Beginners who want to fly from the pilot's seat need a small, harmless aircraft to learn on at home. We want a palm-sized ducted quadcopter with a live camera view, to sell in a set with our existing goggles, handset and charging lead. It will fly in dry rooms, hit walls and furniture, and be picked up and flown again. Learners fly slowly with a level view. As they speed up, they need to point the view upward. They must also be able to change the battery without tools.

We are a toy maker that moulds its own plastics and buys in electrical components. Our moulds have room for two side actions at most, and final assembly is by hand.

| Need | Target or limit |
|---|---|
| Volume | 100,000 a year |
| Space in the box, ready to fly, at any view angle | 100 mm cube |
| Flying mass with battery | 32 g at most |
| Extra load on the camera | 2 g |
| Battery, to suit our charging lead | one lithium polymer cell, 3.7 V, BT2.0 connector (two 1 mm pins, 2 mm apart) |
| Rated power | 13 W |
| Hover on one charge | 4 minutes |
| View angle | level to 25 degrees up, stays where it is set |
| Video, to suit our goggles | analogue, 5.8 GHz, 25 mW at most |
| Control, to suit our handset | 2.4 GHz |
| Radio reach in the open | 25 m |
| Fall onto a hard floor | 1.5 m, then flies again |
| Factory cost of the aircraft | 15 US dollars |

The designer's answer:

**What has to be lifted, and what has to be survived**

I budget 27.5 g for the craft, so that overruns stay under 32 g. The parts add up to an estimated 28.7 g, or 30.7 g with the extra load. To climb and steer I want about 1.3 times that weight, so 10 g of thrust from each rotor. A 1.5 m fall ends at 5.4 m/s with 0.42 J to absorb.

**Design decisions**

1. **Rotors that leave mass for the rest.** The propellers are 31 mm across, on 46 mm centres, in ducts with 36 mm lips. That makes 82 mm over the lips. Filling the cube with 45 mm lips would let the rotors turn slower. But ducts of the same height would weigh about 45/36 = 1.25 times as much, with heavier propellers to add, and the craft is already over my budget. The tip gap is about 0.8 mm, because a frame this light will flex.

2. **Brushed motors, for cost.** Four brushless motors would need about 24 power transistors, while brushed ones need four. I take 6 x 15 mm coreless motors with the propeller straight on the shaft.
   - Need: 10 g (0.098 N) over a 7.5 cm² disc takes an ideal 0.7 W, so about 1.4 W at half that efficiency.
   - Supply: 0.4 mN m at 40,000 rpm is 1.7 W.
   - Two bronze bushes guide the shaft, and the commutator's hub takes the thrust. Neighbouring rotors turn in opposite senses, so their torques cancel and yaw can be steered.

3. **One frame for ducts, legs and cradle.** Separate ducts on a plate would add joints just where the blows land. The frame is a single polypropylene moulding with walls of about 1 mm. ABS would weigh some 0.9 g more. Each motor stands in a stirrup that is also a landing leg. Ribs at 5.9 mm grip the 6 mm can, and barbs close over its shoulder.

4. **A cell that slides in from the tail.** The 17 x 6.5 x 35 mm cell lies under the flight board, which leaves the top free for the camera. Two straps carry it and a foam pad, squeezed from 3 to 2.1 mm, presses on it. Two spring tongues rise 0.7 mm behind its collar and lock it with square faces. Sloped faces that let go at a pull of 15 N would hold it in a tail-first fall only if the frame gave about 6 mm. A tab hangs under each tongue. One thumb pushes both tabs toward the nose, at an estimated 16 N, which bends the tongues down and frees the cell. In a nose-first crash its hard front cap meets two fins under the front ducts. The 220 mAh, 45C cell gives 9.9 A. Four motors at their 1.7 A limit, plus the electronics, take 7.2 A.

5. **A flight board turned by 45 degrees.** Square to the craft, sharp corners would meet the duct walls at 21.5 mm a side. Turned, it can be 26 mm square and still leave 2.2 mm for the motor leads. It sits on four silicone grommets, which keep rotor vibration from the gyro. Spigots through the grommets stop the screw heads, so each grommet lip is squeezed by 0.1 mm however hard the screw is driven.

6. **A canopy that leaves the intakes open.** The 1 mm ABS canopy is scalloped around each duct. It stands on the frame at nose and tail, and two hooks with 0.8 mm barbs hold it. Pressing the hooks inward frees it. Screws would survive more, but would cost assembly time and a tool at every repair.

7. **A view angle held by friction.** A servo would add mass and cost for something set once a flight. The camera turns on two shoulder screws in a yoke. Each shoulder fixes the room for a 0.8 mm O-ring at 0.6 mm, a 25% squeeze and an estimated 7 N. At a radius of 1.5 mm and a friction coefficient near 1, the pair gives about 20 mN m. The camera's own 3.1 g, even if it acted at 10 mm, and the 2 g load at the lens need about 0.5 mN m. Hard stops lie at level and at 30 degrees.

8. **A camera built as a stack.** The sensor board and the transmitter board stand 1.8 mm apart in a vented ABS case. Together they make about 0.8 W of heat. Dry rooms allow open vents, and the firmware turns the camera off after a minute at rest. The dipole antenna stands on the transmitter board, clear above the rotors and the cell.

9. **Leads that stay out of the propellers.** Each motor's two 0.8 mm leads press into a 1.55 mm groove beside the inboard strut. The cell's leads press into a slotted block at the tail. Motor plugs have two poles and the camera's has three, so those can't be exchanged.

**Making 100,000 a year**

- Frame: PP, injection moulded. The straps under the cell and the beam over it are staggered along the craft, so the mould needs no side action.
- Propellers: PA6, moulded in two hands. The blades don't overlap seen from above, so plain two-part moulds do.
- Canopy, yoke, camera case, cover and lens seat: ABS, moulded. Only yoke and case need side actions, two each. The lens seat is tapped afterwards.
- Boards: FR-4, etched, with surface-mounted parts placed and reflowed, then the pinned ones soldered.
- Pads: self-adhesive foam, die cut.
- Bought: motors, cell, lens, filter, antenna, switch, connectors, grommets, O-rings and screws.

**Assembly and service**

1. Press the motors down to their ledges, like motors on the diagonals, and stick in the cell pad.
2. Fit the grommets, screw the flight board down, plug in the motors and press the leads into their grips.
3. Join the camera boards, fit seat, filter and lens, focus, then close the case.
4. Screw the yoke to the canopy, lay the camera in its saddles and drive both pivot screws tight with thread lock.
5. Plug in the camera, clip the canopy on and push the propellers home.
6. Slide in the cell and connect it.

Lifting the canopy gives access to every plug. The camera lead has a slack loop for this.

**Check against the brief**

- 100 mm cube: met. 82 x 82 mm, and 90.4 mm high with the camera level, its tallest position.
- 32 g: to be weighed. The modelled parts come to an estimated 28.7 g, 1.2 g over my own budget. The boards' chips and solder aren't in the model and must fit in the 3.3 g left.
- 2 g extra: to be tested. 40 g of thrust against 30.7 g is 1.3 times.
- 100,000 a year: output to be tested; no mould needs more than two side actions.
- Cell and connector: met, with one 3.7 V cell and two 1 mm pins, 2 mm apart.
- Battery change without tools: to be tested. The cell slides out by hand while a thumb holds the two tabs forward, but the 16 N this takes is an estimate.
- 13 W rated: to be measured. With the motors at their rated 0.8 A, 4 x 0.8 x 3.7 + 0.8 for the camera + 0.1 for the flight board gives 12.7 W, before the converter's losses. Full throttle draws 4.5 A, or 16.7 W, in bursts.
- 4 minutes: to be tested. 80% of 0.22 Ah at 1.9 A gives 5.6 minutes.
- View angle: range met, 0 to 30 degrees; the holding friction is to be tested.
- Video and control bands: to be tested, as is output power. The dipole suits 5.8 GHz, but the radio chips are not in this model.
- 25 m reach: to be tested.
- 1.5 m fall: to be tested. Tail first is the weak case. The tongues hold an estimated 60 N before the load bends them down, which stops the 6.2 g cell from 5.4 m/s (0.09 J) only if the frame gives about 1.5 mm. Before the frame is released for its mould, the tongues must have held the cell in a tail-first fall, and still let go by hand.
- 15 dollars: not costed; parts, moulding and assembly must be priced before moulds are ordered. Brushed motors, a frame mould without side actions, the snapped canopy and the hand-set camera serve it.
- Harmless: not shown. The ducts guard the blades from the side, but a finger can reach them from above and, between the struts, from below. Finger strikes at full speed must be tested before the frame's release; if they injure, the ducts need grilles, which the model lacks.

Other open points and trade-offs:

- The cell's front corners reach about 1 mm into the rotors' outflow.
- Motors and propellers of either hand fit any corner, so the bench must go by lead colour and blade slope.
- The live view is missed as drawn. The image sensor's package must be settled from its data sheet before boards are ordered or the lens seat, which covers it, is released for its mould. The seat's chamber is 6.6 mm across and 1.2 mm high, so it takes a package up to 4.6 mm square; a larger one needs a new seat. The model still lacks the settled package.

design.py (build123d, millimetres) builds the pieces and their assembly, and ends with product, the parts list, where each made piece names the folder of its shop programs. Its other words: bodies: what moves as one, the first standing still; joins: how the copies of a body hold; joints: a tree, each at 0 in the pose drawn; holds_by: the pair that keeps a setting, or hand, or load; flexible: thin and springy; stops: copies that meet at the end of a range; cables: drawn only; order: each copy with the way it comes from, and how far; show: about six seconds of the product at work; yearly: how many are made in a year; spec: the ratings, loads, sizes and flows of such a product; drives: what moves each axis; tools: tool points with their payload; balances: it walks, flies, swims or balances; tolerances: datums, sizes and fits that matter, by piece. Part 1 of 2:

FILE: design.py
"""Mini FPV ducted quadcopter: four brushed rotors in a one-piece frame, and a tilting camera on the canopy."""

import functools
import math

from build123d import *


UP = (Align.CENTER, Align.CENTER, Align.MIN)
DOWN = (Align.CENTER, Align.CENTER, Align.MAX)
AFT = (Align.CENTER, Align.MIN, Align.CENTER)
DRAFT = 0.6  # degrees, on deep moulded walls
FRAME_DRAFT = 0.8
WALL = 1
SHELL = 1
PLAY = 0.1  # a side, between mouldings
CORNER_R = 0.4  # inside corners of mouldings
LEAD_IN = 0.6  # on the canopy's tongues and hooks

# Rotors: x to the right, y to the tail
ARM = 23
CORNERS = {"front left": (-1, -1), "front right": (1, -1), "rear right": (1, 1), "rear left": (-1, 1)}
ROTOR_POSE = {"front left": 48, "front right": 132, "rear right": 40, "rear left": 138}

# Ducts
DUCT_BORE_R, DUCT_OUT_R, LIP_R = 16.25, 17.35, 18
DUCT_BOTTOM, THROAT_Z, FLARE_Z, LIP_Z, DUCT_TOP = 17.8, 19.4, 23.6, 25.15, 25.6
LIP_BEAD = 0.7
STRUT_ANGLE, STRUT_COUNT = 50, 3
STRUT_W, STRUT_ROOT, STRUT_TIP = 1.0, (19.1, 20.3), (18.8, 19.7)
SPINE_TOP = 20.8
CHANNEL_TOP, GROOVE_W, GROOVE_TOP = 19.6, 1.55, 18.7  # channel beside the inboard strut, which grips two leads

# Motor holders
COLLAR_R, COLLAR_BOTTOM, COLLAR_TOP = 4.4, 16.8, 20.4
FOOT_R, STIRRUP_W = 4, 4
BORE_D, BORE_LEAD_IN, LEDGE_Z, LEDGE_GAP, LEDGE_W = 6.02, 0.3, 4.6, 4.6, 2
SEAT_D, SEAT_RIB_W, SEAT_RIB_H, SEAT_RIB_ANGLE = 5.9, 0.8, 1.2, 28  # crush ribs, a press fit for a 6 mm can
SEAT_BARB = 0.2  # on the collar's ribs, over the can's shoulder; they hold some 40 N, more than a propeller takes to pull off

# Bridges between the ducts, and the posts of the flight board
BRIDGE_AT, SILL_Z, WINDOW_W = 20, 20.3, (8.6, 9.6)
POST_AT, POST_D, POST_TOP, BEAM_W = 14.5, 4.2, 21.4, 6.4
SPIGOT_D = 2.4  # passes through the grommet and stops the screw's washer head
PILOT_D, SCREW_CLEAR_D = 0.95, 1.4  # for 1.2 mm tapping screws
CATCH_OUT, CATCH_W = 23.3, 8.4  # loops for the canopy's hooks
GRIP_Y, GRIP_Z = 17.7, 24.1  # a block in the rear window, which grips the cell's leads and keys the canopy
GRIP_W, GRIP_PITCH, GRIP_MOUTH = 1.1, 2.4, 0.3  # its two slots

# Cell and cradle
CELL_W, CELL_H, CELL_L, CELL_FRONT, CELL_BOTTOM = 17, 6.5, 35, -19, 9.9
CELL_NOSE_T, CELL_COLLAR_T, CELL_R = 1.2, 0.8, 1.5  # hard caps on both ends of the pouch, within its length
CELL_HEAD_L, CELL_HEAD_W, CELL_HEAD_H = 3.5, 12, 4.8
GUARD_SIZE, CELL_TAB_W, CELL_TAB_T = (10, 0.8, 3.2), 1.5, 0.1  # protection board in the head, and the pouch's tabs
RAIL_X, RAIL_END = 9.1, 10.1
STRAPS = {"front": (-8.4, 4, 1), "rear": (7.1, 6.6, 1.6)}  # y, width, thickness of the floor
RAMP_W, RAMP_L, RAMP_DROP = 12, 2.7, 1.2  # leads the cell's nose up onto the front strap
CELL_STOP_L, CELL_STOP_Z = 5, 14  # fins under the front rings, which meet the cell's hard nose
DETENT_IN, DETENT_W, DETENT_T, DETENT_H, DETENT_L = 3.4, (4.2, 2), 1.4, 0.7, 2.3  # spring tongues behind the cell's collar; width at root and tip
DETENT_RAMP = 88  # degrees: a square catch with its draft, which holds the cell to some 60 N
RELEASE_Z, RELEASE_T = 2.5, (2.2, 1.4)  # tabs under the tongues, which a thumb pushes toward the nose to free the cell; their lower end, and thickness at root and end
KEEPER_W, KEEPER_Y, KEEPER_GAP = 4.4, (15.2, 17.6), 0.2  # over the cell's collar, which so can't ride over the tongues
PAD_L, PAD_W, PAD_R, PAD_T = 14, 4.8, 1, 3  # foam, which the cell squeezes by 30%
PAD_SEAT_Z, PAD_GRIP = 18.5, 0.4  # its pocket in the cross beam
BT_PITCH, BT_PIN_D, BT_PIN_L, BT_SLEEVE_D, BT_RECESS = 2, 1, 3.2, 1.4, 0.6  # BT2.0 connector: sleeves sunk in the cell's socket, pins in the craft's plug
BT_SOCKET, BT_KEY, BT_WALL, BT_PLUG_L, PLUG_GRIP = (4.8, 3.5, 2.8), 0.7, 0.6, 7.5, 0.04

# Coreless motor 6 x 15
MOTOR_D, MOTOR_L, CAN_T, SHAFT_D, SHAFT_OUT = 6, 15, 0.3, 0.8, 4.5
TUBE_D, TUBE_L, BUSH_D, BUSH_L, NOSE_H = 2.2, 10.6, 1.8, 1.5, 0.4
MAGNET_D, MAGNET_L, COIL_D, COIL_T, COIL_L = 4.2, 8.6, 5.1, 0.3, 10.8
COMMUTATOR_D, COMMUTATOR_L, COIL_DISC_T, END_CAP_T = 1.5, 2, 0.6, 1
END_PLAY = 0.1  # between the commutator's hub and the lower bush, which takes the propeller's thrust
BRUSH_L, BRUSH_T, BRUSH_H = 3, 0.1, 0.6
MOTOR_TOP = LEDGE_Z + MOTOR_L

# Propeller, from the lower end of its boss
PROP_Z, PROP_R, BLADES = 20.4, 15.5, 4
HUB_R, HUB_BOTTOM, HUB_SHOULDER, HUB_TOP, HUB_WALL = 3.4, 1.3, 6.2, 8.6, 0.8
PROP_BOSS_D, PROP_EYE_D = 2.3, 1
PROP_BORE, PROP_GRIP, PROP_GUIDE_D = 0.75, 1.5, 0.81  # the end of the bore grips the shaft with some 30 N, the rest guides it
PROP_BORE_BAND = 0.03  # either way
PROP_DEPTH = MOTOR_TOP + SHAFT_OUT - PROP_Z  # the bore's floor stops on the shaft's end and keeps the boss off the motor
BLADE_T, BLADE_EDGE, BLADE_CAMBER = 0.65, 0.4, 0.05
BLADE_ROWS = [  # radius, leading edge (y, z), trailing edge (y, z)
    (2.2, (2.1, 5.3), (-1.3, 2.0)),
    (5.5, (2.7, 5.1), (-1.8, 2.0)),
    (9.0, (2.5, 4.5), (-2.0, 2.1)),
    (12.5, (2.0, 3.9), (-1.8, 2.3)),
    (16.0, (1.5, 3.4), (-1.3, 2.4)),
]

# Canopy
CANOPY_END, DECK_Z, DECK_Y = 20.2, 31.7, (-1.9, 9.5)
NOSE_Z, BONNET, TAIL_ARCH, TAIL_Z = 26.9, (-9.3, 30.3), (15, 30.5), 27.4
DOME_Z = 22
DOME_ROWS = [(-22, 15, 28.2), (-16, 15.5, 30.2), (-10, 16.1, 32.2), (-4, 16.5, 34.3), (2, 16.6, 35.8), (8, 16.5, 35.9), (15, 15.8, 34), (22, 14.5, 30.5)]  # y, half width, crown
BAND_ROWS = [(-22, 6.4, 26.1), (-17, 6.3, 28.1), (-13, 6.4, 29.3), (-9, 7.4, 30.4), (-5, 8.6, 31.2), (-1, 9.1, 31.7), (4, 9.2, 31.7), (10, 9.2, 31.7), (16, 9.2, 29.5), (22, 9.2, 26.5)]  # y, half width, floor
BAND_FLARE = 0.55
BEVEL_ROWS = [(-22, 4.7, 26.1), (-18, 4.6, 27.7), (-14, 4.9, 29), (-11, 6.1, 29.9), (-8, 9, 30.9), (-6, 12, 32.4)]  # y, half width, top of the nose's bevel
BEVEL_SLOPE = 0.7
SCALLOP_R, SCALLOP_LAND, SCALLOP_LEAN = 17.7, 0.8, {-1: 0.62, 1: 0.12}
WING_TIP, WING_ROOT, WING_W = 22.1, 14, (12.4, 9.8)
HOOK_W, HOOK_T, HOOK_BARB, HOOK_NOSE = 6, 1.2, 0.8, 2
HOOK_SLOPE = 5  # degrees, of the catch: it locks by friction, and lets go when the hook is pressed in
WING_RIB_T, WING_RIB_Z, WING_RIB_X = 0.9, 23.8, (10.8, 14.5)  # two ribs under each wing; their lower edge, and its ramp up to the yoke's well
VISOR_Y, VISOR_W = 18.9, 10.2  # the tongues behind the front and rear windows
VISOR_FOOT = SILL_Z - LEAD_IN
LEAD_SLOT, LEAD_SLOT_Y = (6.3, 3.4), 10.4  # passes the camera's plug

# Yoke, from the deck below the tilt axis
PIVOT_Y, PIVOT_Z, TILT_POSE, TILT_MAX = 1.5, 42, 20, 30
PIVOT_H = PIVOT_Z - DECK_Z
BAR_T, BAR_Y, TONGUE_W, TONGUE_L = 1.1, (-2.2, 6.8), 9.2, 1
EAR_IN, EAR_T, EAR_R, EAR_HOLE_D = 8.9, 1.7, 3.2, 2.3
RING_SEAT_D, RING_SEAT_H = 4.3, 0.8  # for the friction ring and the screw's flange
SADDLE_W, SADDLE_T = 4, 0.25  # carries the trunnion while the screws are started
GUSSET_T, GUSSET_H = 1.3, 4  # behind the ears
YOKE_BOSSES, YOKE_BOSS_D, YOKE_BOSS_L, YOKE_PILOT_L = [(-9, 0.8), (9, 0.8)], 3, 3.1, 3.6
PEG_AT, PEG_D, PEG_L = (0, -0.6), 1.6, 1.5
BACKSTOP_W, BACKSTOP_H, BACKSTOP_RAMP = 13.4, 2.6, (3.3, 1.2)

# Camera, about the tilt axis: x to the right, y up, z along the line of sight
CASE_W, CASE_H, CASE_FRONT, CASE_BACK, CASE_R = 16.3, 14.7, 7.6, -5.2, 0.7
CASE_WALL = 1.1
TRUNNION_D, PIVOT_PILOT_D = 3.1, 1.1
PIVOT_RIB_X, PIVOT_RIB_W, LEDGE_RIB, LEDGE_X = 6.1, 3.1, (1.1, 1), 5.5
CRUSH, CRUSH_W, CRUSH_RAMP = 0.03, 1, 1  # ribs that grip the boards' edges
CRUSH_TOP_X, CRUSH_FLOOR_X, CRUSH_SIDE_Y = 0.4, 3.6, 4.2
SNAP_W, SNAP_Z, SNAP_BARB = 5, (-4, -3), 0.35
VENTS, VENT_SIZE, VENT_AT, VENT_PITCH = 3, (3.4, 1), (3.9, 2.7), 2  # two columns in the cover; the lamps show through the left one
SIDE_VENT, SIDE_VENT_Y = (2.2, 1.4), 4.2  # they open into the gap between the boards
PRESSER_SIZE, PRESSER_T, PRESSER_Y = (3.2, 7), 2.3, 0.5  # foam, squeezed by 30%, which holds the boards on their ledges
CORD_X, CORD_Y, CORD_SLOT_W = 2.8, -1.6, 1.1  # the slot grips the two leads
HEEL_L, HEEL_SOLE = 2.9, 1.5
TAB_X, TAB_W, TAB_TOP = -3.95, 5.5, 9
EYELET_D, EYELET_PITCH, EYELET_Y = 0.8, 3.4, 8
BUTTON_X, BUTTON_W, BUTTON_T, BUTTON_OUT, BUTTON_TRAVEL = 4.4, 1.7, 0.8, 0.7, 0.2
SWITCH_SIZE, SWITCH_Y, SWITCH_TAB_TOP = (3, 2.5, 1.2), 6, 7.2  # Omron B3U-3000P, behind a tab of the sensor board and over the tilt axis

# Boards
BOARD_T = 0.8
FLIGHT_SIZE, FLIGHT_TURN, MOUNT_HOLE_D = 26, 45, 3.2
MOUNT_PITCH = POST_AT * math.sqrt(2)
GROMMET_D, GROMMET_LIP, GROMMET_SQUEEZE = 4.2, 0.5, 0.1
FLIGHT_Z = POST_TOP + GROMMET_LIP - GROMMET_SQUEEZE
SPIGOT_TOP = FLIGHT_Z + BOARD_T + GROMMET_LIP - GROMMET_SQUEEZE
CELL_PAD, CELL_PAD_D = (3.8, 11.8), 1.1
AERIAL_PAD, WIRE_HOLE_D = (-4.2, -11.6), 0.6
SOCKET_SIZE, SOCKET_OFFSET, SOCKET_PITCH, SOCKET_PIN_D, PLUG_HEAD_H = (4.3, 3.2, 4.2), 0.45, 1.25, 0.5, 0.6  # Molex PicoBlade 53047, 1.25 mm pitch; the size of two poles
MOTOR_POLES, CAMERA_POLES = 2, 3  # the camera takes the outer two, so that its plug and a motor's can't change places
CAMERA_SOCKET_Y, MOTOR_SOCKET_AT = 9, {-1: (6.4, 1.8), 1: (5.4, 5.4)}  # of the front and of the rear motors
VIDEO_W, SENSOR_W, CAM_BOARD_H, CAM_BOARD_R, BOARD_PLAY = 13.6, 13.8, 12, 0.5, 0.2
SWITCH_TAB_W = SENSOR_W - 2 * BUTTON_X
SENSOR_Z, VIDEO_Z = 0.1, -2.5
HEADER_Y, HEADER_W, HEADER_PINS, HEADER_PITCH, HEADER_HOLE_D, HEADER_PIN = -5, 2.1, 4, 1.27, 0.65, 0.4
CORD_PITCH = 1.3

# Lens, from the face of the sensor board; M7 x 0.35 thread
LENS_THREAD, LENS_PITCH = 7, 0.35
LENS_TAP_L = 2.8
LENS_SEAT_D, LENS_SEAT_H, CHAMBER_D, CHAMBER_H, STOP_D = 8.8, 5.5, 6.6, 1.2, 4.4
SEAT_PEGS, SEAT_PEG_D, SEAT_LUG_D = [(0, 4.7), (3.7, -3.7)], 1.2, 2.2
FILTER_D, FILTER_T = 6, 0.3
LENS_BACK, LENS_NECK, LENS_FRONT, LENS_D = 3.3, 5.8, 8.1, 11.6
BEZEL_D, BEZEL_BORE, BEZEL_H, GLASS_D, GLASS_SAG, PUPIL_D = 10.4, 9.4, 0.5, 8.3, 0.7, 3.7

# Antenna, along the camera's y
ANTENNA_FOOT, FOOT_SIZE, COAX_D = 7.4, (1.9, 1.6, 1.4), 1
BEAD_D, FERRULE_D, FERRULE_TOP = 2.1, 1.2, 11.9
CRIMP_D, CRIMP_Y = 1.3, (11, 11.4)
SLEEVE_D, SLEEVE_Y, SLEEVE_T = 4.4, (25.1, 33.4), 0.3
WHIP_D, WHIP_Y, SHRINK_START, RADIATOR_L = 2.5, (36.2, 48.4), 23.5, 12.9

# Leads, over their insulation
AERIAL_WIRE, CAMERA_WIRE, MOTOR_WIRE, CELL_WIRE = 0.5, 0.6, 0.8, 1.3  # 32, 30, 28 and 22 AWG

# Screws
TAPPING_D, TAPPING_HEAD_D, TAPPING_HEAD_H, BOARD_SCREW_L, YOKE_SCREW_L = 1.2, 2.3, 1, 5, 4
WASHER_HEAD_D, WASHER_HEAD_T = 4, 0.3  # of the board's screws
PIVOT_SCREW_D, PIVOT_THREAD_L, PIVOT_HEAD_D, PIVOT_HEAD_H, PIVOT_SLOT = 1.4, 2.8, 2, 0.8, 0.35
SHOULDER_D, FLANGE_D, FLANGE_T = 2.2, 4, 0.2  # the shoulder is the journal, and is screwed tight on the trunnion
SHOULDER_L = EAR_T - FLANGE_T
RING_CORD = 0.8  # O-ring on the shoulder: squeezed by 25% it gives 7 N, and the pair some 20 mN m of friction


def lean(height, draft=DRAFT):
    """What the draft takes over a height."""
    return height * math.tan(math.radians(draft))


def outline(plane, points, mirrored=False):
    """A flat polygon on a plane; mirrored: the points give its right half."""
    if mirrored:
        points = [*points, *[(-a, b) for a, b in reversed(points)]]
    return Face(Wire.make_polygon([plane.from_local_coords(p) for p in points]))


def across(y):
    """The upright plane across the craft at y."""
    return Plane.XZ.offset(-y)


def on_flight_board(x, y):
    """A place of the craft in the flight board's own coordinates."""
    return tuple(Vector(x, y).rotate(Axis.Z, -FLIGHT_TURN))[:2]


# ---------------------------------------------------------------- frame
def crush_rib(crest):
    """A rib of the motor's seat, along x; crest: the upper end of its gripping face, as radius and height."""
    top = crest[-1][1] + 2 * BORE_LEAD_IN
    with BuildPart() as rib:
        extrude(outline(Plane.XZ, [(COLLAR_R, top), (COLLAR_R, 0), (SEAT_D / 2, 0), *crest, (BORE_D / 2 + BORE_LEAD_IN, top)]), SEAT_RIB_W, both=True)
        extrude(outline(Plane.YZ, [(SEAT_RIB_W / 2 + lean(top, FRAME_DRAFT), 0), (SEAT_RIB_W / 2, top)], True), COLLAR_R, both=True, mode=Mode.INTERSECT)
    return rib.part


def motor_pocket():
    """The room for the can between its crush ribs and, below its ledge, for the leads."""
    r, seat = BORE_D / 2, SEAT_D / 2
    mouth = r + lean(COLLAR_TOP - FOOT_R)
    barbed = crush_rib([(seat, MOTOR_TOP - SEAT_BARB), (seat - SEAT_BARB, MOTOR_TOP), (seat - SEAT_BARB, MOTOR_TOP + PLAY)])
    plain = crush_rib([(seat, LEDGE_Z + SEAT_RIB_H)])
    with BuildPart() as pocket:
        with BuildSketch(Plane.XZ):
            with BuildLine():
                Polyline((0, FOOT_R - r), (0, COLLAR_TOP), (mouth + BORE_LEAD_IN, COLLAR_TOP), (mouth, COLLAR_TOP - BORE_LEAD_IN), (r, FOOT_R))
                RadiusArc((r, FOOT_R), (0, FOOT_R - r), r)
            make_face()
        revolve(axis=Axis.Z)
        with BuildSketch(Plane.XY.offset(LEDGE_Z)), GridLocations(0, LEDGE_GAP + r, 1, 2):
            Rectangle(LEDGE_W, r)
        extrude(amount=-LEDGE_Z, taper=-2 * FRAME_DRAFT, mode=Mode.SUBTRACT)
        # a barbed pair of ribs in the collar over each slot, and a plain pair at the foot of each leg
        for rib, turn in ((barbed, 0), (plain, 90)):
            with PolarLocations(0, 2, turn - SEAT_RIB_ANGLE), PolarLocations(0, 2, 0, 4 * SEAT_RIB_ANGLE):
                add(rib, mode=Mode.SUBTRACT)
    return pocket.part


def duct():
    """One duct with its struts and motor holder, about the rotor's axis; the inboard strut lies along x."""
    crown_r = LIP_R - LIP_BEAD / 2
    leg_r = FOOT_R + lean(COLLAR_BOTTOM - FOOT_R)
    reach = DUCT_BORE_R + WALL / 2
    with BuildPart() as part:
        # stirrup with its round foot
        with BuildSketch(Plane.XZ):
            with BuildLine():
                Polyline((0, 0), (0, COLLAR_BOTTOM), (leg_r, COLLAR_BOTTOM), (FOOT_R, FOOT_R))
                RadiusArc((FOOT_R, FOOT_R), (0, 0), FOOT_R)
            make_face()
        revolve(axis=Axis.Z)
        band = [(STIRRUP_W / 2 - lean(FOOT_R + 1), -1), (STIRRUP_W / 2 + lean(COLLAR_BOTTOM - FOOT_R), COLLAR_BOTTOM)]
        extrude(outline(Plane.XZ, band, True), COLLAR_R, both=True, mode=Mode.INTERSECT)
        # collar
        with BuildSketch(Plane.XZ):
            Polygon((0, COLLAR_BOTTOM), (COLLAR_R - lean(THROAT_Z - COLLAR_BOTTOM), COLLAR_BOTTOM), (COLLAR_R, THROAT_Z),
                    (COLLAR_R - lean(COLLAR_TOP - THROAT_Z), COLLAR_TOP), (0, COLLAR_TOP), align=None)
        revolve(axis=Axis.Z)
        # inboard strut: a spine, and beside it the channel for the leads
        far, slim = GROOVE_W + 1.5 * WALL - PLAY, lean(CHANNEL_TOP - DUCT_BOTTOM, FRAME_DRAFT)
        channel = [(slim - WALL / 2, DUCT_BOTTOM), (far - slim, DUCT_BOTTOM), (far, CHANNEL_TOP), (-WALL / 2, CHANNEL_TOP)]
        extrude(outline(Plane.YZ.offset(MOTOR_D / 2), channel), reach - MOTOR_D / 2, dir=(1, 0, 0))
        extrude(outline(Plane.XZ, [(MOTOR_D / 2, CHANNEL_TOP), (reach, CHANNEL_TOP), (reach, SPINE_TOP), (MOTOR_D / 2, STRUT_ROOT[1] - 0.1)]), WALL / 2, both=True)
        # outer struts
        for k in range(1, STRUT_COUNT):
            side = Plane.XZ.rotated((0, 0, k * 360 / STRUT_COUNT))
            extrude(outline(side, [(MOTOR_D / 2, STRUT_ROOT[0]), (reach, STRUT_TIP[0]), (reach, STRUT_TIP[1]), (MOTOR_D / 2, STRUT_ROOT[1])]), STRUT_W / 2, both=True)
        # ring with bell mouth and beaded lip
        with BuildSketch(Plane.XZ.rotated((0, 0, 180))):
            with BuildLine():
                bore = Polyline((DUCT_OUT_R - lean(FLARE_Z - DUCT_BOTTOM, FRAME_DRAFT), DUCT_BOTTOM), (DUCT_BORE_R + lean(THROAT_Z - DUCT_BOTTOM, FRAME_DRAFT), DUCT_BOTTOM),
                                (DUCT_BORE_R, THROAT_Z), (DUCT_BORE_R + lean(FLARE_Z - THROAT_Z, FRAME_DRAFT), FLARE_Z))
                mouth = Spline(bore @ 1, (crown_r, DUCT_TOP), tangents=[bore % 1, (1, 0)])
                bead = TangentArc(mouth @ 1, (LIP_R, DUCT_TOP - LIP_BEAD / 2), tangent=(1, 0))
                rim = Line(bead @ 1, (LIP_R, DUCT_TOP - LIP_BEAD))
                neck = TangentArc((DUCT_OUT_R, FLARE_Z), rim @ 1, tangent=bore % 1)
                Line(neck @ 0, bore @ 0)
            make_face()
        revolve(axis=Axis.Z)
        add(motor_pocket(), mode=Mode.SUBTRACT)
        with Locations((COLLAR_R + PLAY, (WALL + GROOVE_W) / 2, GROOVE_TOP)):
            Box(LIP_R - COLLAR_R, GROOVE_W, 2, align=(Align.MIN, Align.CENTER, Align.MAX), mode=Mode.SUBTRACT)
    return part.part


def window(length, floor):
    """The bridges' window, run through the middle of the craft along y."""
    side = [(WINDOW_W[0] / 2, floor), (WINDOW_W[0] / 2, SILL_Z), (WINDOW_W[1] / 2, DUCT_TOP)]
    return Solid.extrude(outline(across(-length), side, True), (0, 2 * length, 0))


def web(start):
    """The section of a bridge or rail, which thickens toward the parting at the lips."""
    flare = lean(LIP_Z - DUCT_BOTTOM, FRAME_DRAFT)
    return [(start, DUCT_BOTTOM), (start + WALL, DUCT_BOTTOM), (start + WALL + flare, LIP_Z), (start - flare, LIP_Z)]


def board_bay(floor):
    """The room over the rails, between their raised ends."""
    reach = RAIL_X + WALL + 2 * PLAY
    side = [(RAIL_END, floor), (RAIL_END, SILL_Z), (RAIL_END + lean(DUCT_TOP - SILL_Z, FRAME_DRAFT), DUCT_TOP)]
    return Solid.extrude(outline(Plane.YZ.offset(-reach), side, True), (2 * reach, 0, 0))


def strap_body(width, wall=0, floor=0):
    """A strap of the cradle as a full block; without wall and floor, the bay inside it."""
    bottom = CELL_BOTTOM - floor
    with BuildPart() as body:
        with BuildSketch(Plane.XZ) as loop:
            add(outline(Plane.XY, [(RAIL_X + wall - lean(DUCT_BOTTOM - bottom), bottom), (RAIL_X + wall, DUCT_BOTTOM)], True))
            fillet(loop.vertices().group_by(Axis.Y)[0], WALL + wall)
        extrude(amount=width, both=True)
        extrude(outline(Plane.YZ, [(width / 2 - lean(DUCT_BOTTOM), 0), (width / 2, DUCT_BOTTOM)], True), ARM, both=True, mode=Mode.INTERSECT)
    return body.part


def ramp_line():
    """The top of the front strap's floor and of the ramp behind it, as y and z."""
    y, width, _ = STRAPS["front"]
    return [(y, CELL_BOTTOM), (y + width / 2, CELL_BOTTOM), (y + width / 2 + RAMP_L, CELL_BOTTOM - RAMP_DROP)]


def cell_stop():
    """A fin that carries on the wall of the front right ring, down in front of the cell."""
    drop = DUCT_BOTTOM - CELL_STOP_Z
    slim = lean(drop, 2 * DRAFT)
    bore, wall = DUCT_BORE_R + lean(THROAT_Z - DUCT_BOTTOM, FRAME_DRAFT), DUCT_OUT_R - lean(FLARE_Z - DUCT_BOTTOM, FRAME_DRAFT)
    with BuildPart() as fin:
        with Locations((ARM, -ARM, CELL_STOP_Z)):
            Cone(wall - slim, wall, drop, align=UP)
            Cone(bore + slim, bore, drop, align=UP, mode=Mode.SUBTRACT)
        side = [(CELL_FRONT, DUCT_BOTTOM), (CELL_FRONT - slim, CELL_STOP_Z), (CELL_FRONT - WALL, CELL_STOP_Z), (CELL_FRONT - CELL_STOP_L, DUCT_BOTTOM)]
        extrude(outline(Plane.YZ, side), RAIL_X, both=True, mode=Mode.INTERSECT)
    return fin.part


def detent_plan():
    """The right tongue from above, from the middle of the rear strap to its tip."""
    y, width, _ = STRAPS["rear"]
    root, tip = DETENT_IN + DETENT_W[0], CELL_FRONT + CELL_L + PLAY + DETENT_L
    return [(DETENT_IN, y), (root, y), (root, y + width / 2), (DETENT_IN + DETENT_W[1], tip), (DETENT_IN, tip)]


def release_tab():
    """The tab under the right tongue's tip. Pushed toward the nose, it bends the catch down."""
    top, tip = CELL_BOTTOM - DETENT_T / 2, CELL_FRONT + CELL_L + DETENT_L
    slim, inner, outer = lean(top - RELEASE_Z), DETENT_IN + PLAY, DETENT_IN + DETENT_W[1] - PLAY
    with BuildPart() as tab:
        extrude(outline(Plane.YZ, [(tip - RELEASE_T[0], top), (tip, top), (tip - slim, RELEASE_Z), (tip - slim - RELEASE_T[1], RELEASE_Z)]), RAIL_X, both=True)
        extrude(outline(Plane.XZ, [(inner, top), (outer, top), (outer - slim, RELEASE_Z), (inner + slim, RELEASE_Z)]), ARM, both=True, mode=Mode.INTERSECT)
    return tab.part


def detent():
    """A spring tongue from the rear strap, with a square catch behind the cell's collar, a lead-in at its tip and a release tab below."""
    bottom, top, catch = CELL_BOTTOM - DETENT_T, CELL_BOTTOM + DETENT_H, CELL_FRONT + CELL_L + PLAY
    crest, root = catch + DETENT_H / math.tan(math.radians(DETENT_RAMP)), STRAPS["rear"][0]
    side = [(root, bottom), (catch + DETENT_L, bottom), (catch + DETENT_L, CELL_BOTTOM - PLAY), (crest + 0.2, top), (crest, top), (catch, CELL_BOTTOM), (root, CELL_BOTTOM)]
    with BuildPart() as tongue:
        extrude(outline(Plane.YZ, side), RAIL_X, both=True)
        extrude(outline(Plane.XY, detent_plan()), DUCT_BOTTOM, both=True, mode=Mode.INTERSECT)
        add(release_tab())
    return tongue.part


def lead_grip():
    """The block in the rear window. The cell's leads are pressed into its slots, and the canopy's tail then stands on it."""
    floor, mouth = GRIP_Z - CELL_WIRE / 2, DUCT_TOP - 2 * GRIP_MOUTH
    with BuildPart() as grip:
        with BuildSketch(Plane.XY.offset(DUCT_BOTTOM)), Locations((0, GRIP_Y)):
            Rectangle(BEAM_W, BRIDGE_AT - GRIP_Y, align=(Align.CENTER, Align.MIN))
        extrude(amount=DUCT_TOP - DUCT_BOTTOM, taper=FRAME_DRAFT)
        with BuildSketch(Plane.XZ), GridLocations(GRIP_PITCH, 0, 2, 1):
            add(outline(Plane.XY, [(GRIP_W / 2 - lean(mouth - floor), floor), (GRIP_W / 2, mouth), (GRIP_W / 2 + GRIP_MOUTH, DUCT_TOP)], True))
        extrude(amount=ARM, both=True, mode=Mode.SUBTRACT)
    return grip.part


def make_frame():
    with BuildPart() as centre:
        # bridges from duct to duct, each with a window
        for turn in range(0, 360, 90):
            extrude(outline(Plane.YZ.rotated((0, 0, turn)), web(BRIDGE_AT - WALL)), ARM - DUCT_BORE_R, both=True)
        for turn in (0, 90):
            add(window(ARM, DUCT_BOTTOM), rotation=(0, 0, turn), mode=Mode.SUBTRACT)
        # rails, whose ends rise to the lips
        for x in (RAIL_X, -RAIL_X - WALL):
            extrude(outline(Plane.XZ, web(x)), ARM - DUCT_OUT_R / 2, both=True)
        add(board_bay(DUCT_BOTTOM), mode=Mode.SUBTRACT)
        slim = lean(SILL_Z - DUCT_BOTTOM, FRAME_DRAFT)
        for x in (RAIL_X, -RAIL_X - WALL):
            extrude(outline(Plane.XZ, [(x, DUCT_BOTTOM), (x + WALL, DUCT_BOTTOM), (x + WALL - slim, SILL_Z), (x + slim, SILL_Z)]), RAIL_END, both=True)
        # the windows' sills
        with BuildSketch(Plane.XY.offset(DUCT_BOTTOM)), PolarLocations(BRIDGE_AT - WALL / 2, 4):
            Rectangle(WALL, WINDOW_W[0])
        extrude(amount=SILL_Z - DUCT_BOTTOM)
        # brackets of the board's posts, and ribs on which the canopy's front tongue stands
        with BuildSketch(Plane.XY.offset(DUCT_BOTTOM)):
            with PolarLocations((BRIDGE_AT + POST_AT) / 2, 4):
                Rectangle(BRIDGE_AT - POST_AT, WALL)
            with Locations((0, (SHELL - VISOR_Y - BRIDGE_AT) / 2)), GridLocations(BEAM_W - 1.6 * WALL, 0, 2, 1):
                Rectangle(WALL, BRIDGE_AT - VISOR_Y + SHELL)
        extrude(amount=VISOR_FOOT - DUCT_BOTTOM)
        # cross beam over the cell, and the floors of the front and rear posts
        with BuildSketch(Plane.XY.offset(DUCT_BOTTOM)):
            Rectangle(2 * BRIDGE_AT - WALL, BEAM_W)
            with GridLocations(0, POST_AT + BRIDGE_AT - PLAY, 1, 2):
                Rectangle(BEAM_W, BRIDGE_AT - PLAY - POST_AT)
        extrude(amount=WALL, taper=FRAME_DRAFT)
        with BuildSketch(Plane.XY.offset(DUCT_BOTTOM)):
            Rectangle(2 * RAIL_X + WALL, BEAM_W)
        extrude(amount=PAD_SEAT_Z + WALL - DUCT_BOTTOM, taper=FRAME_DRAFT)
        with Locations((0, 0, DUCT_BOTTOM)):
            with PolarLocations(POST_AT, 4):
                Cone(POST_D / 2 + lean(POST_TOP - DUCT_BOTTOM, FRAME_DRAFT), POST_D / 2, POST_TOP - DUCT_BOTTOM, align=UP)
                with Locations((0, 0, POST_TOP - DUCT_BOTTOM)):
                    Cone(SPIGOT_D / 2, SPIGOT_D / 2 - lean(SPIGOT_TOP - POST_TOP, FRAME_DRAFT), SPIGOT_TOP - POST_TOP, align=UP)
        chamfer([e for e in centre.edges().filter_by(GeomType.CIRCLE) if abs(e.center().Z - SPIGOT_TOP) < PLAY], PLAY)
        add(lead_grip())
        with BuildSketch(Plane.XY.offset(PAD_SEAT_Z)):
            RectangleRounded(PAD_L - PAD_GRIP, PAD_W - PAD_GRIP, PAD_R)
        extrude(amount=DUCT_BOTTOM - PAD_SEAT_Z, mode=Mode.SUBTRACT)
        with Locations((0, 0, SPIGOT_TOP)), PolarLocations(POST_AT, 4):
            depth = SPIGOT_TOP - DUCT_BOTTOM
            Cone((PILOT_D - lean(depth)) / 2, (PILOT_D + lean(depth)) / 2, depth, align=DOWN, mode=Mode.SUBTRACT)
            Cone(0, TAPPING_D / 2 + PLAY, TAPPING_D, align=DOWN, mode=Mode.SUBTRACT)
        # loops for the canopy's hooks
        with BuildSketch(Plane.XY.offset(DUCT_BOTTOM)):
            with GridLocations(BRIDGE_AT + CATCH_OUT - WALL, 0, 2, 1):
                Rectangle(CATCH_OUT - BRIDGE_AT + WALL, CATCH_W)
                Rectangle(CATCH_OUT - BRIDGE_AT - WALL, CATCH_W - 2 * WALL, mode=Mode.SUBTRACT)
        extrude(amount=SILL_Z - DUCT_BOTTOM)
        # straps of the cradle, the ramp onto the front one, and the detents behind the cell with their keeper
        for y, width, floor in STRAPS.values():
            with Locations((0, y)):
                add(strap_body(width, WALL, floor))
                add(strap_body(width), mode=Mode.SUBTRACT)
        extrude(outline(Plane.YZ, [*ramp_line(), *[(y, z - WALL) for y, z in reversed(ramp_line())]]), RAMP_W / 2, both=True)
        add(detent())
        mirror(detent(), about=Plane.YZ)
        keeper = CELL_BOTTOM + CELL_H + KEEPER_GAP
        extrude(outline(Plane.YZ, [(KEEPER_Y[0], DUCT_BOTTOM), (KEEPER_Y[0], keeper), (KEEPER_Y[1], keeper), (BRIDGE_AT, DUCT_BOTTOM)]), KEEPER_W / 2, both=True)
        with Locations((0, 0, DUCT_BOTTOM)), GridLocations(2 * ARM, 2 * ARM, 2, 2):
            Cylinder(DUCT_OUT_R - 2 * PLAY, DUCT_TOP, align=UP, mode=Mode.SUBTRACT)
    with BuildPart() as frame:
        with Locations(Location((-ARM, -ARM, 0), STRUT_ANGLE)):
            add(duct())
        mirror(about=Plane.YZ)
        mirror(about=Plane.XZ)
        add(centre.part)
        add(cell_stop())
        mirror(cell_stop(), about=Plane.YZ)
    return frame.part


# ---------------------------------------------------------------- propellers
def blade_camber(x, front, back):
    """Three points of the camber line at radius x, and the ratio of the chord to its plan."""
    front, back = Vector(x, *front), Vector(x, *back)
    chord = front - back
    steep = chord.length / chord.Y
    return back, (front + back) / 2 + Vector(0, 0, BLADE_CAMBER * chord.length * steep), front, steep


def blade_section(*row):
    back, middle, front, steep = blade_camber(*row)
    edge, belly = Vector(0, 0, BLADE_EDGE * steep / 2), Vector(0, 0, BLADE_T * steep / 2)
    return Face(Wire([
        Edge.make_spline([back + edge, middle + belly, front + edge], parameters=[0, 0.5, 1]),
        Edge.make_line(front + edge, front - edge),
        Edge.make_spline([front - edge, middle - belly, back - edge], parameters=[0, 0.5, 1]),
        Edge.make_line(back - edge, back + edge)]))


def hub_hollow():
    """The ring-shaped room between the hub's shell and its boss."""
    r, boss, top = HUB_R - HUB_WALL, PROP_BOSS_D / 2, HUB_TOP - HUB_WALL - 0.2
    with BuildPart() as hollow:
        with BuildSketch(Plane.XZ):
            with BuildLine():
                wall = Polyline((boss + lean(top), top), (boss, 0), (r + lean(HUB_SHOULDER), 0), (r, HUB_SHOULDER))
                TangentArc(wall @ 1, wall @ 0, tangent=wall % 1)
            make_face()
        revolve(axis=Axis.Z)
    return hollow.part


@functools.cache
def make_propeller_ccw():
    with BuildPart() as blade:
        loft([blade_section(*row) for row in BLADE_ROWS])
        Cylinder(PROP_R, HUB_TOP, align=UP, rotation=(0, 0, 180), mode=Mode.INTERSECT)
    with BuildPart() as propeller:
        with BuildSketch(Plane.XZ.rotated((0, 0, -40))):
            with Locations((0, HUB_SHOULDER)):
                Ellipse(HUB_R, HUB_TOP - HUB_SHOULDER)
            split(bisect_by=Plane.YZ)
            Polygon((0, 0), (PROP_BOSS_D / 2 + PLAY, 0), (PROP_BOSS_D / 2 + PLAY, HUB_BOTTOM), (HUB_R, HUB_BOTTOM), (HUB_R, HUB_SHOULDER), (0, HUB_SHOULDER), align=None)
        revolve(axis=Axis.Z)
        with PolarLocations(0, BLADES):
            add(blade.part)
        add(hub_hollow(), mode=Mode.SUBTRACT)
        # blind bore for the 0.8 mm shaft: lead-in, guide and press fit; over its floor the boss is cored out from above
        with Locations(Plane.XY.rotated((180, 0, 0))):
            CounterSinkHole(PROP_GUIDE_D / 2, PROP_GUIDE_D / 2 + 0.15, PROP_DEPTH - PROP_GRIP, 60)
            Hole(PROP_BORE / 2, PROP_DEPTH)
        eye = HUB_TOP - PROP_DEPTH - HUB_WALL
        with Locations((0, 0, HUB_TOP)):
            Cone(PROP_EYE_D / 2 - lean(eye), PROP_EYE_D / 2, eye, align=DOWN, mode=Mode.SUBTRACT)
    return propeller.part


def make_propeller_cw():
    with BuildPart() as propeller:
        add(make_propeller_ccw())
        mirror(about=Plane.XZ, mode=Mode.REPLACE)
    return propeller.part


# ---------------------------------------------------------------- canopy
def dome(inset):
    with BuildPart() as body:
        for y, half, crown in DOME_ROWS:
            with BuildSketch(across(y)), Locations((0, DOME_Z)):
                Ellipse(half - inset, crown - DOME_Z - inset)
        loft()
    return body.part


def below_deck(inset, bottom):
    """All that lies under the line of bonnet, deck and tail."""
    end = CANOPY_END - inset
    with BuildPart() as body:
        with BuildSketch(Plane.YZ):
            with BuildLine():
                bonnet = ThreePointArc((-end, NOSE_Z - 0.65 * inset), (BONNET[0], BONNET[1] - 1.05 * inset), (DECK_Y[0], DECK_Z - inset))
                tail = ThreePointArc((DECK_Y[1], DECK_Z - inset), (TAIL_ARCH[0], TAIL_ARCH[1] - 1.1 * inset), (end, TAIL_Z - 0.5 * inset))
                Line(bonnet @ 1, tail @ 0)
                Polyline(tail @ 1, (end, bottom), (-end, bottom), bonnet @ 0)
            make_face()
        extrude(amount=ARM, both=True)
    return body.part


def scallops(inset):
    """The four cones that keep the canopy clear of the ducts' intakes."""
    with BuildPart() as cones:
        for sx, sy in CORNERS.values():
            slope, land, top = SCALLOP_LEAN[sy], DUCT_TOP + SCALLOP_LAND, DECK_Z + 2.5
            r = SCALLOP_R + inset
            knee = land - inset * math.tan(math.atan(slope) / 2)
            plane = Plane(origin=(sx * ARM, sy * ARM, 0), x_dir=(sx, sy, 0), z_dir=(sy, -sx, 0))
            revolve(outline(plane, [(0, DOME_Z - 2), (r, DOME_Z - 2), (r, knee), (r + slope * (top - knee), top), (0, top)]), Axis((sx * ARM, sy * ARM, 0), (0, 0, 1)))
    return cones.part


@functools.cache
def canopy_skin():
    """The canopy's outer body: shoulders, sunken band, bevelled nose, scallops and wings."""
    with BuildPart() as band:
        loft([outline(across(y), [(half - 2 * BAND_FLARE, z - 2), (half + 8 * BAND_FLARE, z + 8)], True) for y, half, z in BAND_ROWS])
        add(below_deck(0, DOME_Z - 2), mode=Mode.SUBTRACT)
    with BuildPart() as bevels:
        loft([outline(across(y), [(half - 1, z + BEVEL_SLOPE), (half + 4, z - 4 * BEVEL_SLOPE), (half + 4, z + 2), (half - 1, z + 2)]) for y, half, z in BEVEL_ROWS])
        mirror(about=Plane.YZ)
    with BuildPart() as skin:
        add(dome(0))
        with Locations((0, 0, DUCT_TOP)):
            Box(2 * ARM, 2 * CANOPY_END, ARM, align=UP, mode=Mode.INTERSECT)
        add(band.part, mode=Mode.SUBTRACT)
        add(scallops(0), mode=Mode.SUBTRACT)
        add(bevels.part, mode=Mode.SUBTRACT)
        with BuildSketch(Plane.XY.offset(DUCT_TOP)):
            Polygon((WING_ROOT, -WING_W[0] / 2), (WING_TIP, -WING_W[1] / 2), (WING_TIP, WING_W[1] / 2), (WING_ROOT, WING_W[0] / 2), align=None)
            mirror(about=Plane.YZ)
        extrude(amount=SHELL)
    return skin.part


def wing_ribs(top):
    """The ribs that tie the hooks' flanks to the shoulders, up to a height. They keep a pulled hook from swinging out of its loop."""
    (inner, knee), hook, well = WING_RIB_X, WING_TIP - HOOK_T / 2, DECK_Z - YOKE_BOSS_L - SHELL
    flank, low, high = HOOK_W / 2, lean(WING_RIB_Z - DUCT_TOP), lean(top - DUCT_TOP)
    side = [(hook, WING_RIB_Z), (hook, DECK_Z), (inner - lean(DECK_Z - well), DECK_Z), (inner, well), (knee, WING_RIB_Z)]
    section = [(flank - WING_RIB_T - low, WING_RIB_Z), (flank + low, WING_RIB_Z), (flank + high, top), (flank - WING_RIB_T - high, top)]
    with BuildPart() as ribs:
        extrude(outline(Plane.XZ, side), HOOK_W, both=True)
        extrude(outline(Plane.YZ, section), ARM, both=True, mode=Mode.INTERSECT)
        mirror(about=Plane.XZ)
        mirror(about=Plane.YZ)
    return ribs.part


@functools.cache
def canopy_room():
    """The room under the canopy, with the bosses for the yoke and the wings' ribs left standing."""
    with BuildPart() as room:
        add(dome(SHELL + PLAY))
        add(below_deck(SHELL, DUCT_TOP - 0.3), mode=Mode.INTERSECT)
        add(scallops(SHELL), mode=Mode.SUBTRACT)
        Box(2 * ARM, 2 * (VISOR_Y - SHELL), 4 * ARM, mode=Mode.INTERSECT)
        with Locations([(x, y + PIVOT_Y, DECK_Z - YOKE_BOSS_L - SHELL) for x, y in YOKE_BOSSES]):
            Cylinder(YOKE_BOSS_D / 2 + PLAY + SHELL, YOKE_BOSS_L + SHELL, align=UP, mode=Mode.SUBTRACT)
        add(wing_ribs(DECK_Z), mode=Mode.SUBTRACT)
    return room.part


def canopy_openings():
    """The pocket for the yoke's ears and gussets, wells for its bosses, and the holes for peg, screws and camera lead."""
    with BuildPart() as cut:
        with Locations((0, PIVOT_Y, DECK_Z)):
            with Locations((0, (BAR_Y[1] - EAR_R) / 2)):
                Box(2 * (EAR_IN + EAR_T) + 6 * PLAY, BAR_Y[1] + EAR_R + 6 * PLAY, PIVOT_H, align=UP)
            with Locations(YOKE_BOSSES):
                Cylinder(YOKE_BOSS_D / 2 + PLAY, YOKE_BOSS_L, align=DOWN)
                Cylinder(SCREW_CLEAR_D / 2, YOKE_BOSS_L + 2 * SHELL, align=DOWN)
            with Locations(PEG_AT):
                Cylinder(PEG_D / 2 + PLAY, 2 * SHELL, align=DOWN)
        with BuildSketch(Plane.XY.offset(DECK_Z + 1)), Locations((0, LEAD_SLOT_Y)):
            RectangleRounded(*LEAD_SLOT, 0.6)
        extrude(amount=-4)
    return cut.part


def canopy_hooks():
    """The two hooks under the wings with their ribs, and the tongues under nose and tail; only the rear tongue is forked to pass the lead grip."""
    face, edge, nose = WING_TIP + lean(DUCT_TOP - DUCT_BOTTOM), CATCH_OUT - WALL, DUCT_BOTTOM - HOOK_NOSE
    root, tip = ((x, DUCT_BOTTOM - lean(x - edge, HOOK_SLOPE)) for x in (face, edge + HOOK_BARB))
    flank, slim, fork = HOOK_W / 2 - lean(DUCT_TOP - nose - LEAD_IN), lean(DUCT_TOP - VISOR_FOOT), BEAM_W / 2 + PLAY
    with BuildPart() as tongues:
        side = [(VISOR_Y - SHELL, DUCT_TOP), (VISOR_Y, DUCT_TOP), (VISOR_Y - slim, SILL_Z), (VISOR_Y - slim - LEAD_IN, VISOR_FOOT), (VISOR_Y - SHELL + slim, VISOR_FOOT)]
        extrude(outline(Plane.YZ, side), VISOR_W, both=True)
        extrude(outline(Plane.XZ, [(VISOR_W / 2 - slim, VISOR_FOOT), (VISOR_W / 2, DUCT_TOP)], True), ARM, both=True, mode=Mode.INTERSECT)
        mirror(about=Plane.XZ)
        extrude(outline(across(0), [(fork + LEAD_IN, VISOR_FOOT), (fork + slim, SILL_Z), (fork, DUCT_TOP)], True), ARM, dir=(0, 1, 0), mode=Mode.SUBTRACT)
    with BuildPart() as hooks:
        side = [(WING_TIP - HOOK_T, DUCT_TOP), (WING_TIP, DUCT_TOP), root, tip, (tip[0], tip[1] - 0.3), (face - 0.3, nose), (face - SHELL, nose)]
        extrude(outline(Plane.XZ, side), HOOK_W / 2, both=True)
        extrude(outline(Plane.YZ, [(flank - LEAD_IN, nose), (flank, nose + LEAD_IN), (HOOK_W / 2, DUCT_TOP)], True), 2 * ARM, both=True, mode=Mode.INTERSECT)
        mirror(about=Plane.YZ)
        add(wing_ribs(DUCT_TOP))
        add(tongues.part)
    return hooks.part


def make_canopy():
    with BuildPart() as canopy:
        add(canopy_skin())
        add(canopy_room(), mode=Mode.SUBTRACT)
        add(canopy_openings(), mode=Mode.SUBTRACT)
        add(canopy_hooks())
    return canopy.part


# ---------------------------------------------------------------- yoke
def saddle():
    """A low step on the right ear's inner face, with a round seat for the trunnion."""
    top, slim = PIVOT_H - TRUNNION_D / 4, lean(PIVOT_H)
    with BuildPart() as step:
        with BuildSketch(Plane.XY.offset(BAR_T / 2)), Locations((EAR_IN - SADDLE_T - slim, 0)):
            Rectangle(WALL, SADDLE_W, align=(Align.MIN, Align.CENTER))
        extrude(amount=top - BAR_T / 2, taper=DRAFT)
        with Locations((0, 0, PIVOT_H)):
            Cylinder(TRUNNION_D / 2 + PLAY / 2, 2 * ARM, rotation=(0, 90, 0), mode=Mode.SUBTRACT)
    return step.part


def make_yoke():
    slim = lean(PIVOT_H)
    with BuildPart() as yoke:
        # round-topped ears
        with BuildSketch(Plane.YZ):
            with BuildLine():
                sides = Polyline((-EAR_R, PIVOT_H), (-EAR_R - slim, 0), (EAR_R + slim, 0), (EAR_R, PIVOT_H))
                ThreePointArc(sides @ 1, (0, PIVOT_H + EAR_R), sides @ 0)
            make_face()
        extrude(amount=ARM)
        top = PIVOT_H + EAR_R + 1
        ear = [(EAR_IN - slim, 0), (EAR_IN + EAR_T + slim, 0), (EAR_IN + EAR_T + slim - lean(top), top), (EAR_IN - slim + lean(top), top)]
        extrude(outline(Plane.XZ, ear), 2 * EAR_R, both=True, mode=Mode.INTERSECT)
        fillet([e for e in yoke.edges() if e.center().Z > 1 and e.length > 2 * EAR_T], 0.3)
        # gussets
        gusset = [(EAR_R - 1, 0), (BAR_Y[1], 0), (BAR_Y[1], BAR_T), (EAR_R, GUSSET_H), (EAR_R - 1, GUSSET_H)]
        extrude(outline(Plane.YZ.offset(EAR_IN + EAR_T / 2), gusset), GUSSET_T / 2, both=True)
        add(saddle())
        mirror(about=Plane.YZ)
        # crossbar and its tongue
        with Locations((0, BAR_Y[0])):
            Box(2 * EAR_IN + EAR_T, BAR_Y[1] - BAR_Y[0], BAR_T, align=(Align.CENTER, Align.MIN, Align.MIN))
        extrude(outline(Plane.YZ, [(BAR_Y[0], 0), (BAR_Y[0], BAR_T), (BAR_Y[0] - TONGUE_L, BAR_T / 2), (BAR_Y[0] - TONGUE_L, 0)]), TONGUE_W / 2, both=True)
        # coves at the ears' roots
        with BuildSketch(across(EAR_R - 1)):
            with Locations((EAR_IN - slim - CORNER_R, BAR_T)):
                Rectangle(CORNER_R + PLAY, CORNER_R, align=Align.MIN)
                with Locations((0, CORNER_R)):
                    Circle(CORNER_R, mode=Mode.SUBTRACT)
            mirror(about=Plane.YZ)
        extrude(amount=EAR_R - 1 - BAR_Y[0])
        # backstop, which the camera meets when level, with a ramp under the swing of the case
        face, crest = -CASE_BACK, BAR_T + BACKSTOP_H
        backstop = [(face - BACKSTOP_RAMP[0], BAR_T), (BAR_Y[1], BAR_T), (face + BAR_T, crest), (face, crest), (face, BAR_T + BACKSTOP_RAMP[1])]
        extrude(outline(Plane.YZ, backstop), BACKSTOP_W / 2, both=True)
        # screw bosses and peg
        with Locations(YOKE_BOSSES):
            Cylinder(YOKE_BOSS_D / 2, YOKE_BOSS_L, align=DOWN)
        with Locations(PEG_AT):
            Cylinder(PEG_D / 2, PEG_L, align=DOWN)
        chamfer([e for e in yoke.edges().filter_by(GeomType.CIRCLE) if e.center().Z < -1], 0.3)
        with Locations([Location((x, y, -YOKE_BOSS_L), (180, 0, 0)) for x, y in YOKE_BOSSES]):
            CounterSinkHole(PILOT_D / 2, TAPPING_D / 2 + PLAY, YOKE_PILOT_L, 60)
        with Locations((0, 0, PIVOT_H)):
            Cylinder(EAR_HOLE_D / 2, 2 * ARM, rotation=(0, 90, 0), mode=Mode.SUBTRACT)
            with GridLocations(2 * (EAR_IN + EAR_T), 0, 2, 1):
                Cylinder(RING_SEAT_D / 2, 2 * RING_SEAT_H, rotation=(0, 90, 0), mode=Mode.SUBTRACT)
    return yoke.part


# ---------------------------------------------------------------- camera
def board_rib(reach, start):
    """A crush rib, along x, for a board's edge that lies at reach. Its ramp leaves the wall behind start, and it runs on to the case's front."""
    crest, wall = reach - CRUSH, reach + CASE_WALL / 2
    side = [(wall, start - CRUSH_RAMP), (crest + lean(SENSOR_Z - start), start), (crest - lean(CASE_FRONT - SENSOR_Z), CASE_FRONT), (wall, CASE_FRONT)]
    with BuildPart() as rib:
        extrude(outline(Plane.XZ, side), CRUSH_W / 2, both=True)
    return rib.part


def case_room():
    """The room in the camera case, with the ribs that take the pivot screws, and the ledges and crush ribs for the boards."""
    inside = CASE_FRONT - CASE_WALL
    with BuildPart() as room:
        with BuildSketch(Plane.XY.offset(CASE_BACK)):
            RectangleRounded(CASE_W - 2 * CASE_WALL, CASE_H - 2 * CASE_WALL, CORNER_R)
        extrude(amount=inside - CASE_BACK, taper=DRAFT)
        fillet(room.edges().group_by(Axis.Z)[-1], CORNER_R / 2)
        with BuildSketch(Plane.XY.offset(VIDEO_Z + BOARD_T + BOARD_PLAY)), GridLocations(2 * PIVOT_RIB_X + 2 * CASE_WALL, 0, 2, 1):
            Rectangle(2 * CASE_WALL, PIVOT_RIB_W)
        extrude(amount=inside - VIDEO_Z, taper=-DRAFT, mode=Mode.SUBTRACT)
        with BuildSketch(Plane.XY.offset(SENSOR_Z + BOARD_T)), GridLocations(2 * LEDGE_X, CASE_H - 2 * CASE_WALL, 2, 2):
            Rectangle(LEDGE_RIB[1], 2 * LEDGE_RIB[0])
        extrude(amount=inside - SENSOR_Z, taper=-DRAFT, mode=Mode.SUBTRACT)
        with Locations(Location((CRUSH_TOP_X, 0), 90), Location((CRUSH_FLOOR_X, 0), -90), Location((-CRUSH_FLOOR_X, 0), -90)):
            add(board_rib(CAM_BOARD_H / 2, VIDEO_Z), mode=Mode.SUBTRACT)
        with GridLocations(0, 2 * CRUSH_SIDE_Y, 1, 2), PolarLocations(0, 2):
            add(board_rib(SENSOR_W / 2, SENSOR_Z + BOARD_PLAY), mode=Mode.SUBTRACT)
    return room.part

def case_notches():
    """The notches in the case's top for the tabs of the two boards, which carry antenna and button."""
    with BuildPart() as notches:
        for x, width, end in ((TAB_X, TAB_W + 2 * BOARD_PLAY, VIDEO_Z + BOARD_T + BOARD_PLAY), (BUTTON_X, SWITCH_TAB_W + 2 * PLAY, SENSOR_Z + BOARD_T)):
            with BuildSketch(Plane.XY.offset(end)), Locations((x, CASE_H / 2)):
                Rectangle(width, 2 * (CASE_WALL + CORNER_R))
            extrude(amount=CASE_BACK - end, taper=-DRAFT)
    return notches.part


def case_heels():
    """The side walls carried on behind the rim; their soles meet the crossbar at full tilt."""
    tilt, end = math.radians(TILT_MAX), CASE_BACK - HEEL_L
    sole = [((BAR_T - PIVOT_H - z * math.sin(tilt)) / math.cos(tilt), z) for z in (end + HEEL_SOLE, end)]
    side = [(CASE_R - CASE_H / 2, CASE_BACK), *sole, (sole[1][0] + CASE_WALL, end), (-SNAP_W / 2 - 4 * PLAY, CASE_BACK)]
    with BuildPart() as heels:
        extrude(outline(Plane.YZ.offset(CASE_W / 2), side), CASE_WALL, dir=(-1, 0, 0))
        mirror(about=Plane.YZ)
    return heels.part


def make_camera_case():
    with BuildPart() as case:
        with BuildSketch(Plane.XY.offset(CASE_BACK)):
            RectangleRounded(CASE_W, CASE_H, CASE_R)
        extrude(amount=CASE_FRONT - CASE_BACK, taper=DRAFT)
        fillet(case.edges().group_by(Axis.Z)[-1], 0.35)
        Cylinder(TRUNNION_D / 2, 2 * EAR_IN, rotation=(0, 90, 0))
        add(case_room(), mode=Mode.SUBTRACT)
        add(case_notches(), mode=Mode.SUBTRACT)
        add(case_heels())
        with Locations((0, 0, CASE_FRONT)):
            Hole(LENS_D / 2 + PLAY, CASE_WALL)
        Cylinder(PIVOT_PILOT_D / 2, 2 * EAR_IN, rotation=(0, 90, 0), mode=Mode.SUBTRACT)
        # windows for the cover's barbs
        with Locations((0, 0, SNAP_Z[0])):
            Box(2 * CASE_W, SNAP_W + 4 * PLAY, SNAP_Z[1] - SNAP_Z[0] + PLAY, align=UP, mode=Mode.SUBTRACT)
        # side vents
        with BuildSketch(Plane.YZ), Locations((0, (VIDEO_Z + BOARD_T + SENSOR_Z) / 2)), GridLocations(2 * SIDE_VENT_Y, 0, 2, 1):
            SlotOverall(*SIDE_VENT)
        extrude(amount=CASE_W, both=True, mode=Mode.SUBTRACT)
    return case.part


def make_camera_cover():
    """The vented back of the camera."""
    half_w, half_h = CASE_W / 2 - CASE_WALL - PLAY, CASE_H / 2 - CASE_WALL - PLAY
    board = VIDEO_Z - PLAY
    with BuildPart() as cover:
        with BuildSketch(Plane.XY.offset(CASE_BACK)):
            RectangleRounded(2 * half_w, 2 * half_h, CORNER_R - PLAY)
        extrude(amount=CASE_WALL)
        with Locations((0, 0, CASE_BACK)):
            # tongues that close the case's notches
            for x, width in ((TAB_X, TAB_W), (BUTTON_X, SWITCH_TAB_W)):
                with Locations((x, half_h - CASE_WALL, 0)):
                    Box(width, 2 * CASE_WALL + PLAY, CASE_WALL, align=(Align.CENTER, Align.MIN, Align.MIN))
                with Locations((x, half_h + PLAY, 0)):
                    Box(width, CASE_WALL, board - CASE_BACK, align=(Align.CENTER, Align.MIN, Align.MIN))
        # side lugs: they stop the video board in a knock, and snap into the case
        tip = half_w + PLAY + SNAP_BARB
        lug = [(half_w - CASE_WALL, CASE_BACK), (half_w, CASE_BACK), (half_w, SNAP_Z[0] + 0.05), (tip, SNAP_Z[0] + 0.05), (tip, SNAP_Z[0] + 0.3), (half_w, SNAP_Z[1]), (half_w, board), (half_w - CASE_WALL, board)]
        for side in (1, -1):
            extrude(outline(Plane.XZ, [(side * x, z) for x, z in lug]), SNAP_W / 2, both=True)
        with BuildSketch(Plane.XY.offset(CASE_BACK)):
            with Locations((0, VENT_AT[1])), GridLocations(2 * VENT_AT[0], VENT_PITCH, 2, VENTS):
                SlotOverall(*VENT_SIZE)
            with Locations((CORD_X, -half_h)):
                SlotCenterToCenter(2 * (half_h + CORD_Y + CAMERA_WIRE), CORD_SLOT_W, rotation=90)
        extrude(amount=CASE_WALL, mode=Mode.SUBTRACT)
    return cover.part


def make_camera_pad():
    with BuildPart() as pad:
        with BuildSketch():
            RectangleRounded(*PRESSER_SIZE, PAD_R)
        extrude(amount=PRESSER_T)
    return pad.part


def make_lens_seat():
    """Carries filter and lens over the sensor."""
    with BuildPart() as seat:
        Cone(LENS_SEAT_D / 2 + lean(LENS_SEAT_H), LENS_SEAT_D / 2, LENS_SEAT_H, align=UP)
        with Locations(SEAT_PEGS):
            Cylinder(SEAT_LUG_D / 2, WALL, align=UP)
            Cylinder(SEAT_PEG_D / 2, BOARD_T, align=DOWN)
        # the upper peg stands on the video board, and with the header spaces the two boards
        with Locations(SEAT_PEGS[0]):
            Cylinder(SEAT_PEG_D / 2, SENSOR_Z - VIDEO_Z, align=DOWN)
        chamfer([e for e in seat.edges().filter_by(GeomType.CIRCLE) if e.center().Z < -PLAY], 0.15)
        with Locations((0, 0, LENS_SEAT_H)):
            CounterSinkHole(LENS_THREAD / 2, LENS_THREAD / 2 + 0.2, LENS_TAP_L, 60)
            Hole((LENS_THREAD - LENS_PITCH) / 2, LENS_SEAT_H - CHAMBER_H - WALL)
            Hole(STOP_D / 2)
        Cylinder(CHAMBER_D / 2, CHAMBER_H, align=UP, mode=Mode.SUBTRACT)
    return seat.part


def make_filter():
    with BuildPart() as glass:
        Cylinder(FILTER_D / 2, FILTER_T, align=UP)
    return glass.part


def make_lens_barrel():
    shoulder, well = LENS_FRONT - BEZEL_H, LENS_FRONT - 2 * BEZEL_H
    with BuildPart() as barrel:
        with BuildSketch(Plane.XZ):
            Polygon((PUPIL_D / 2, LENS_BACK), (LENS_THREAD / 2, LENS_BACK), (LENS_THREAD / 2, LENS_NECK), (LENS_D / 2, LENS_NECK), (LENS_D / 2, shoulder - 0.2),
                    (LENS_D / 2 - 0.2, shoulder), (BEZEL_BORE / 2, shoulder), (BEZEL_BORE / 2, LENS_FRONT), (GLASS_D / 2, LENS_FRONT - 0.2), (GLASS_D / 2, well), (PUPIL_D / 2, well), align=None)
        revolve(axis=Axis.Z)
    return barrel.part


def make_lens_bezel():
    with BuildPart() as bezel:
        with Locations((0, 0, LENS_FRONT - BEZEL_H)):
            Cone(BEZEL_D / 2, BEZEL_D / 2 - 0.3, BEZEL_H, align=UP)
            Cylinder(BEZEL_BORE / 2, BEZEL_H, align=UP, mode=Mode.SUBTRACT)
    return bezel.part


def make_lens_glass():
    """The front element: a coated flange round the domed pupil."""
    well, rim = LENS_FRONT - 2 * BEZEL_H, LENS_FRONT - 0.3
    with BuildPart() as glass:
        with BuildSketch(Plane.XZ):
            with BuildLine():
                back = Polyline((0, rim + GLASS_SAG), (0, well), (GLASS_D / 2, well), (GLASS_D / 2, rim))
                pupil = TangentArc(back @ 0, (PUPIL_D / 2, rim + 0.15), tangent=(1, 0))
                TangentArc(pupil @ 1, back @ 1, tangent=(1, 0))
            make_face()
        revolve(axis=Axis.Z)
    return glass.part


def make_lens_core():
    with BuildPart() as core:
        with Locations((0, 0, LENS_BACK + 0.2)):
            Cylinder(PUPIL_D / 2, LENS_FRONT - 2 * BEZEL_H - LENS_BACK - 0.2, align=UP)
    return core.part


def header_places():
    return [((k - (HEADER_PINS - 1) / 2) * HEADER_PITCH, HEADER_Y) for k in range(HEADER_PINS)]


def cord_places():
    return [(CORD_X + side * CORD_PITCH / 2, CORD_Y) for side in (1, -1)]


def eyelet_places():
    return [(TAB_X + side * EYELET_PITCH / 2, EYELET_Y) for side in (-1, 1)]


def sensor_outline():
    with BuildSketch() as plan:
        Rectangle(SENSOR_W, CAM_BOARD_H)
        with Locations((BUTTON_X, 0)):
            Rectangle(SWITCH_TAB_W, SWITCH_TAB_TOP, align=(Align.CENTER, Align.MIN))
        fillet(plan.vertices(), CAM_BOARD_R)
        with GridLocations(2 * PIVOT_RIB_X + 2 * WALL, 0, 2, 1):
            RectangleRounded(2 * WALL + 3 * BOARD_PLAY, PIVOT_RIB_W + 4 * BOARD_PLAY, CAM_BOARD_R, mode=Mode.SUBTRACT)
    return plan.sketch
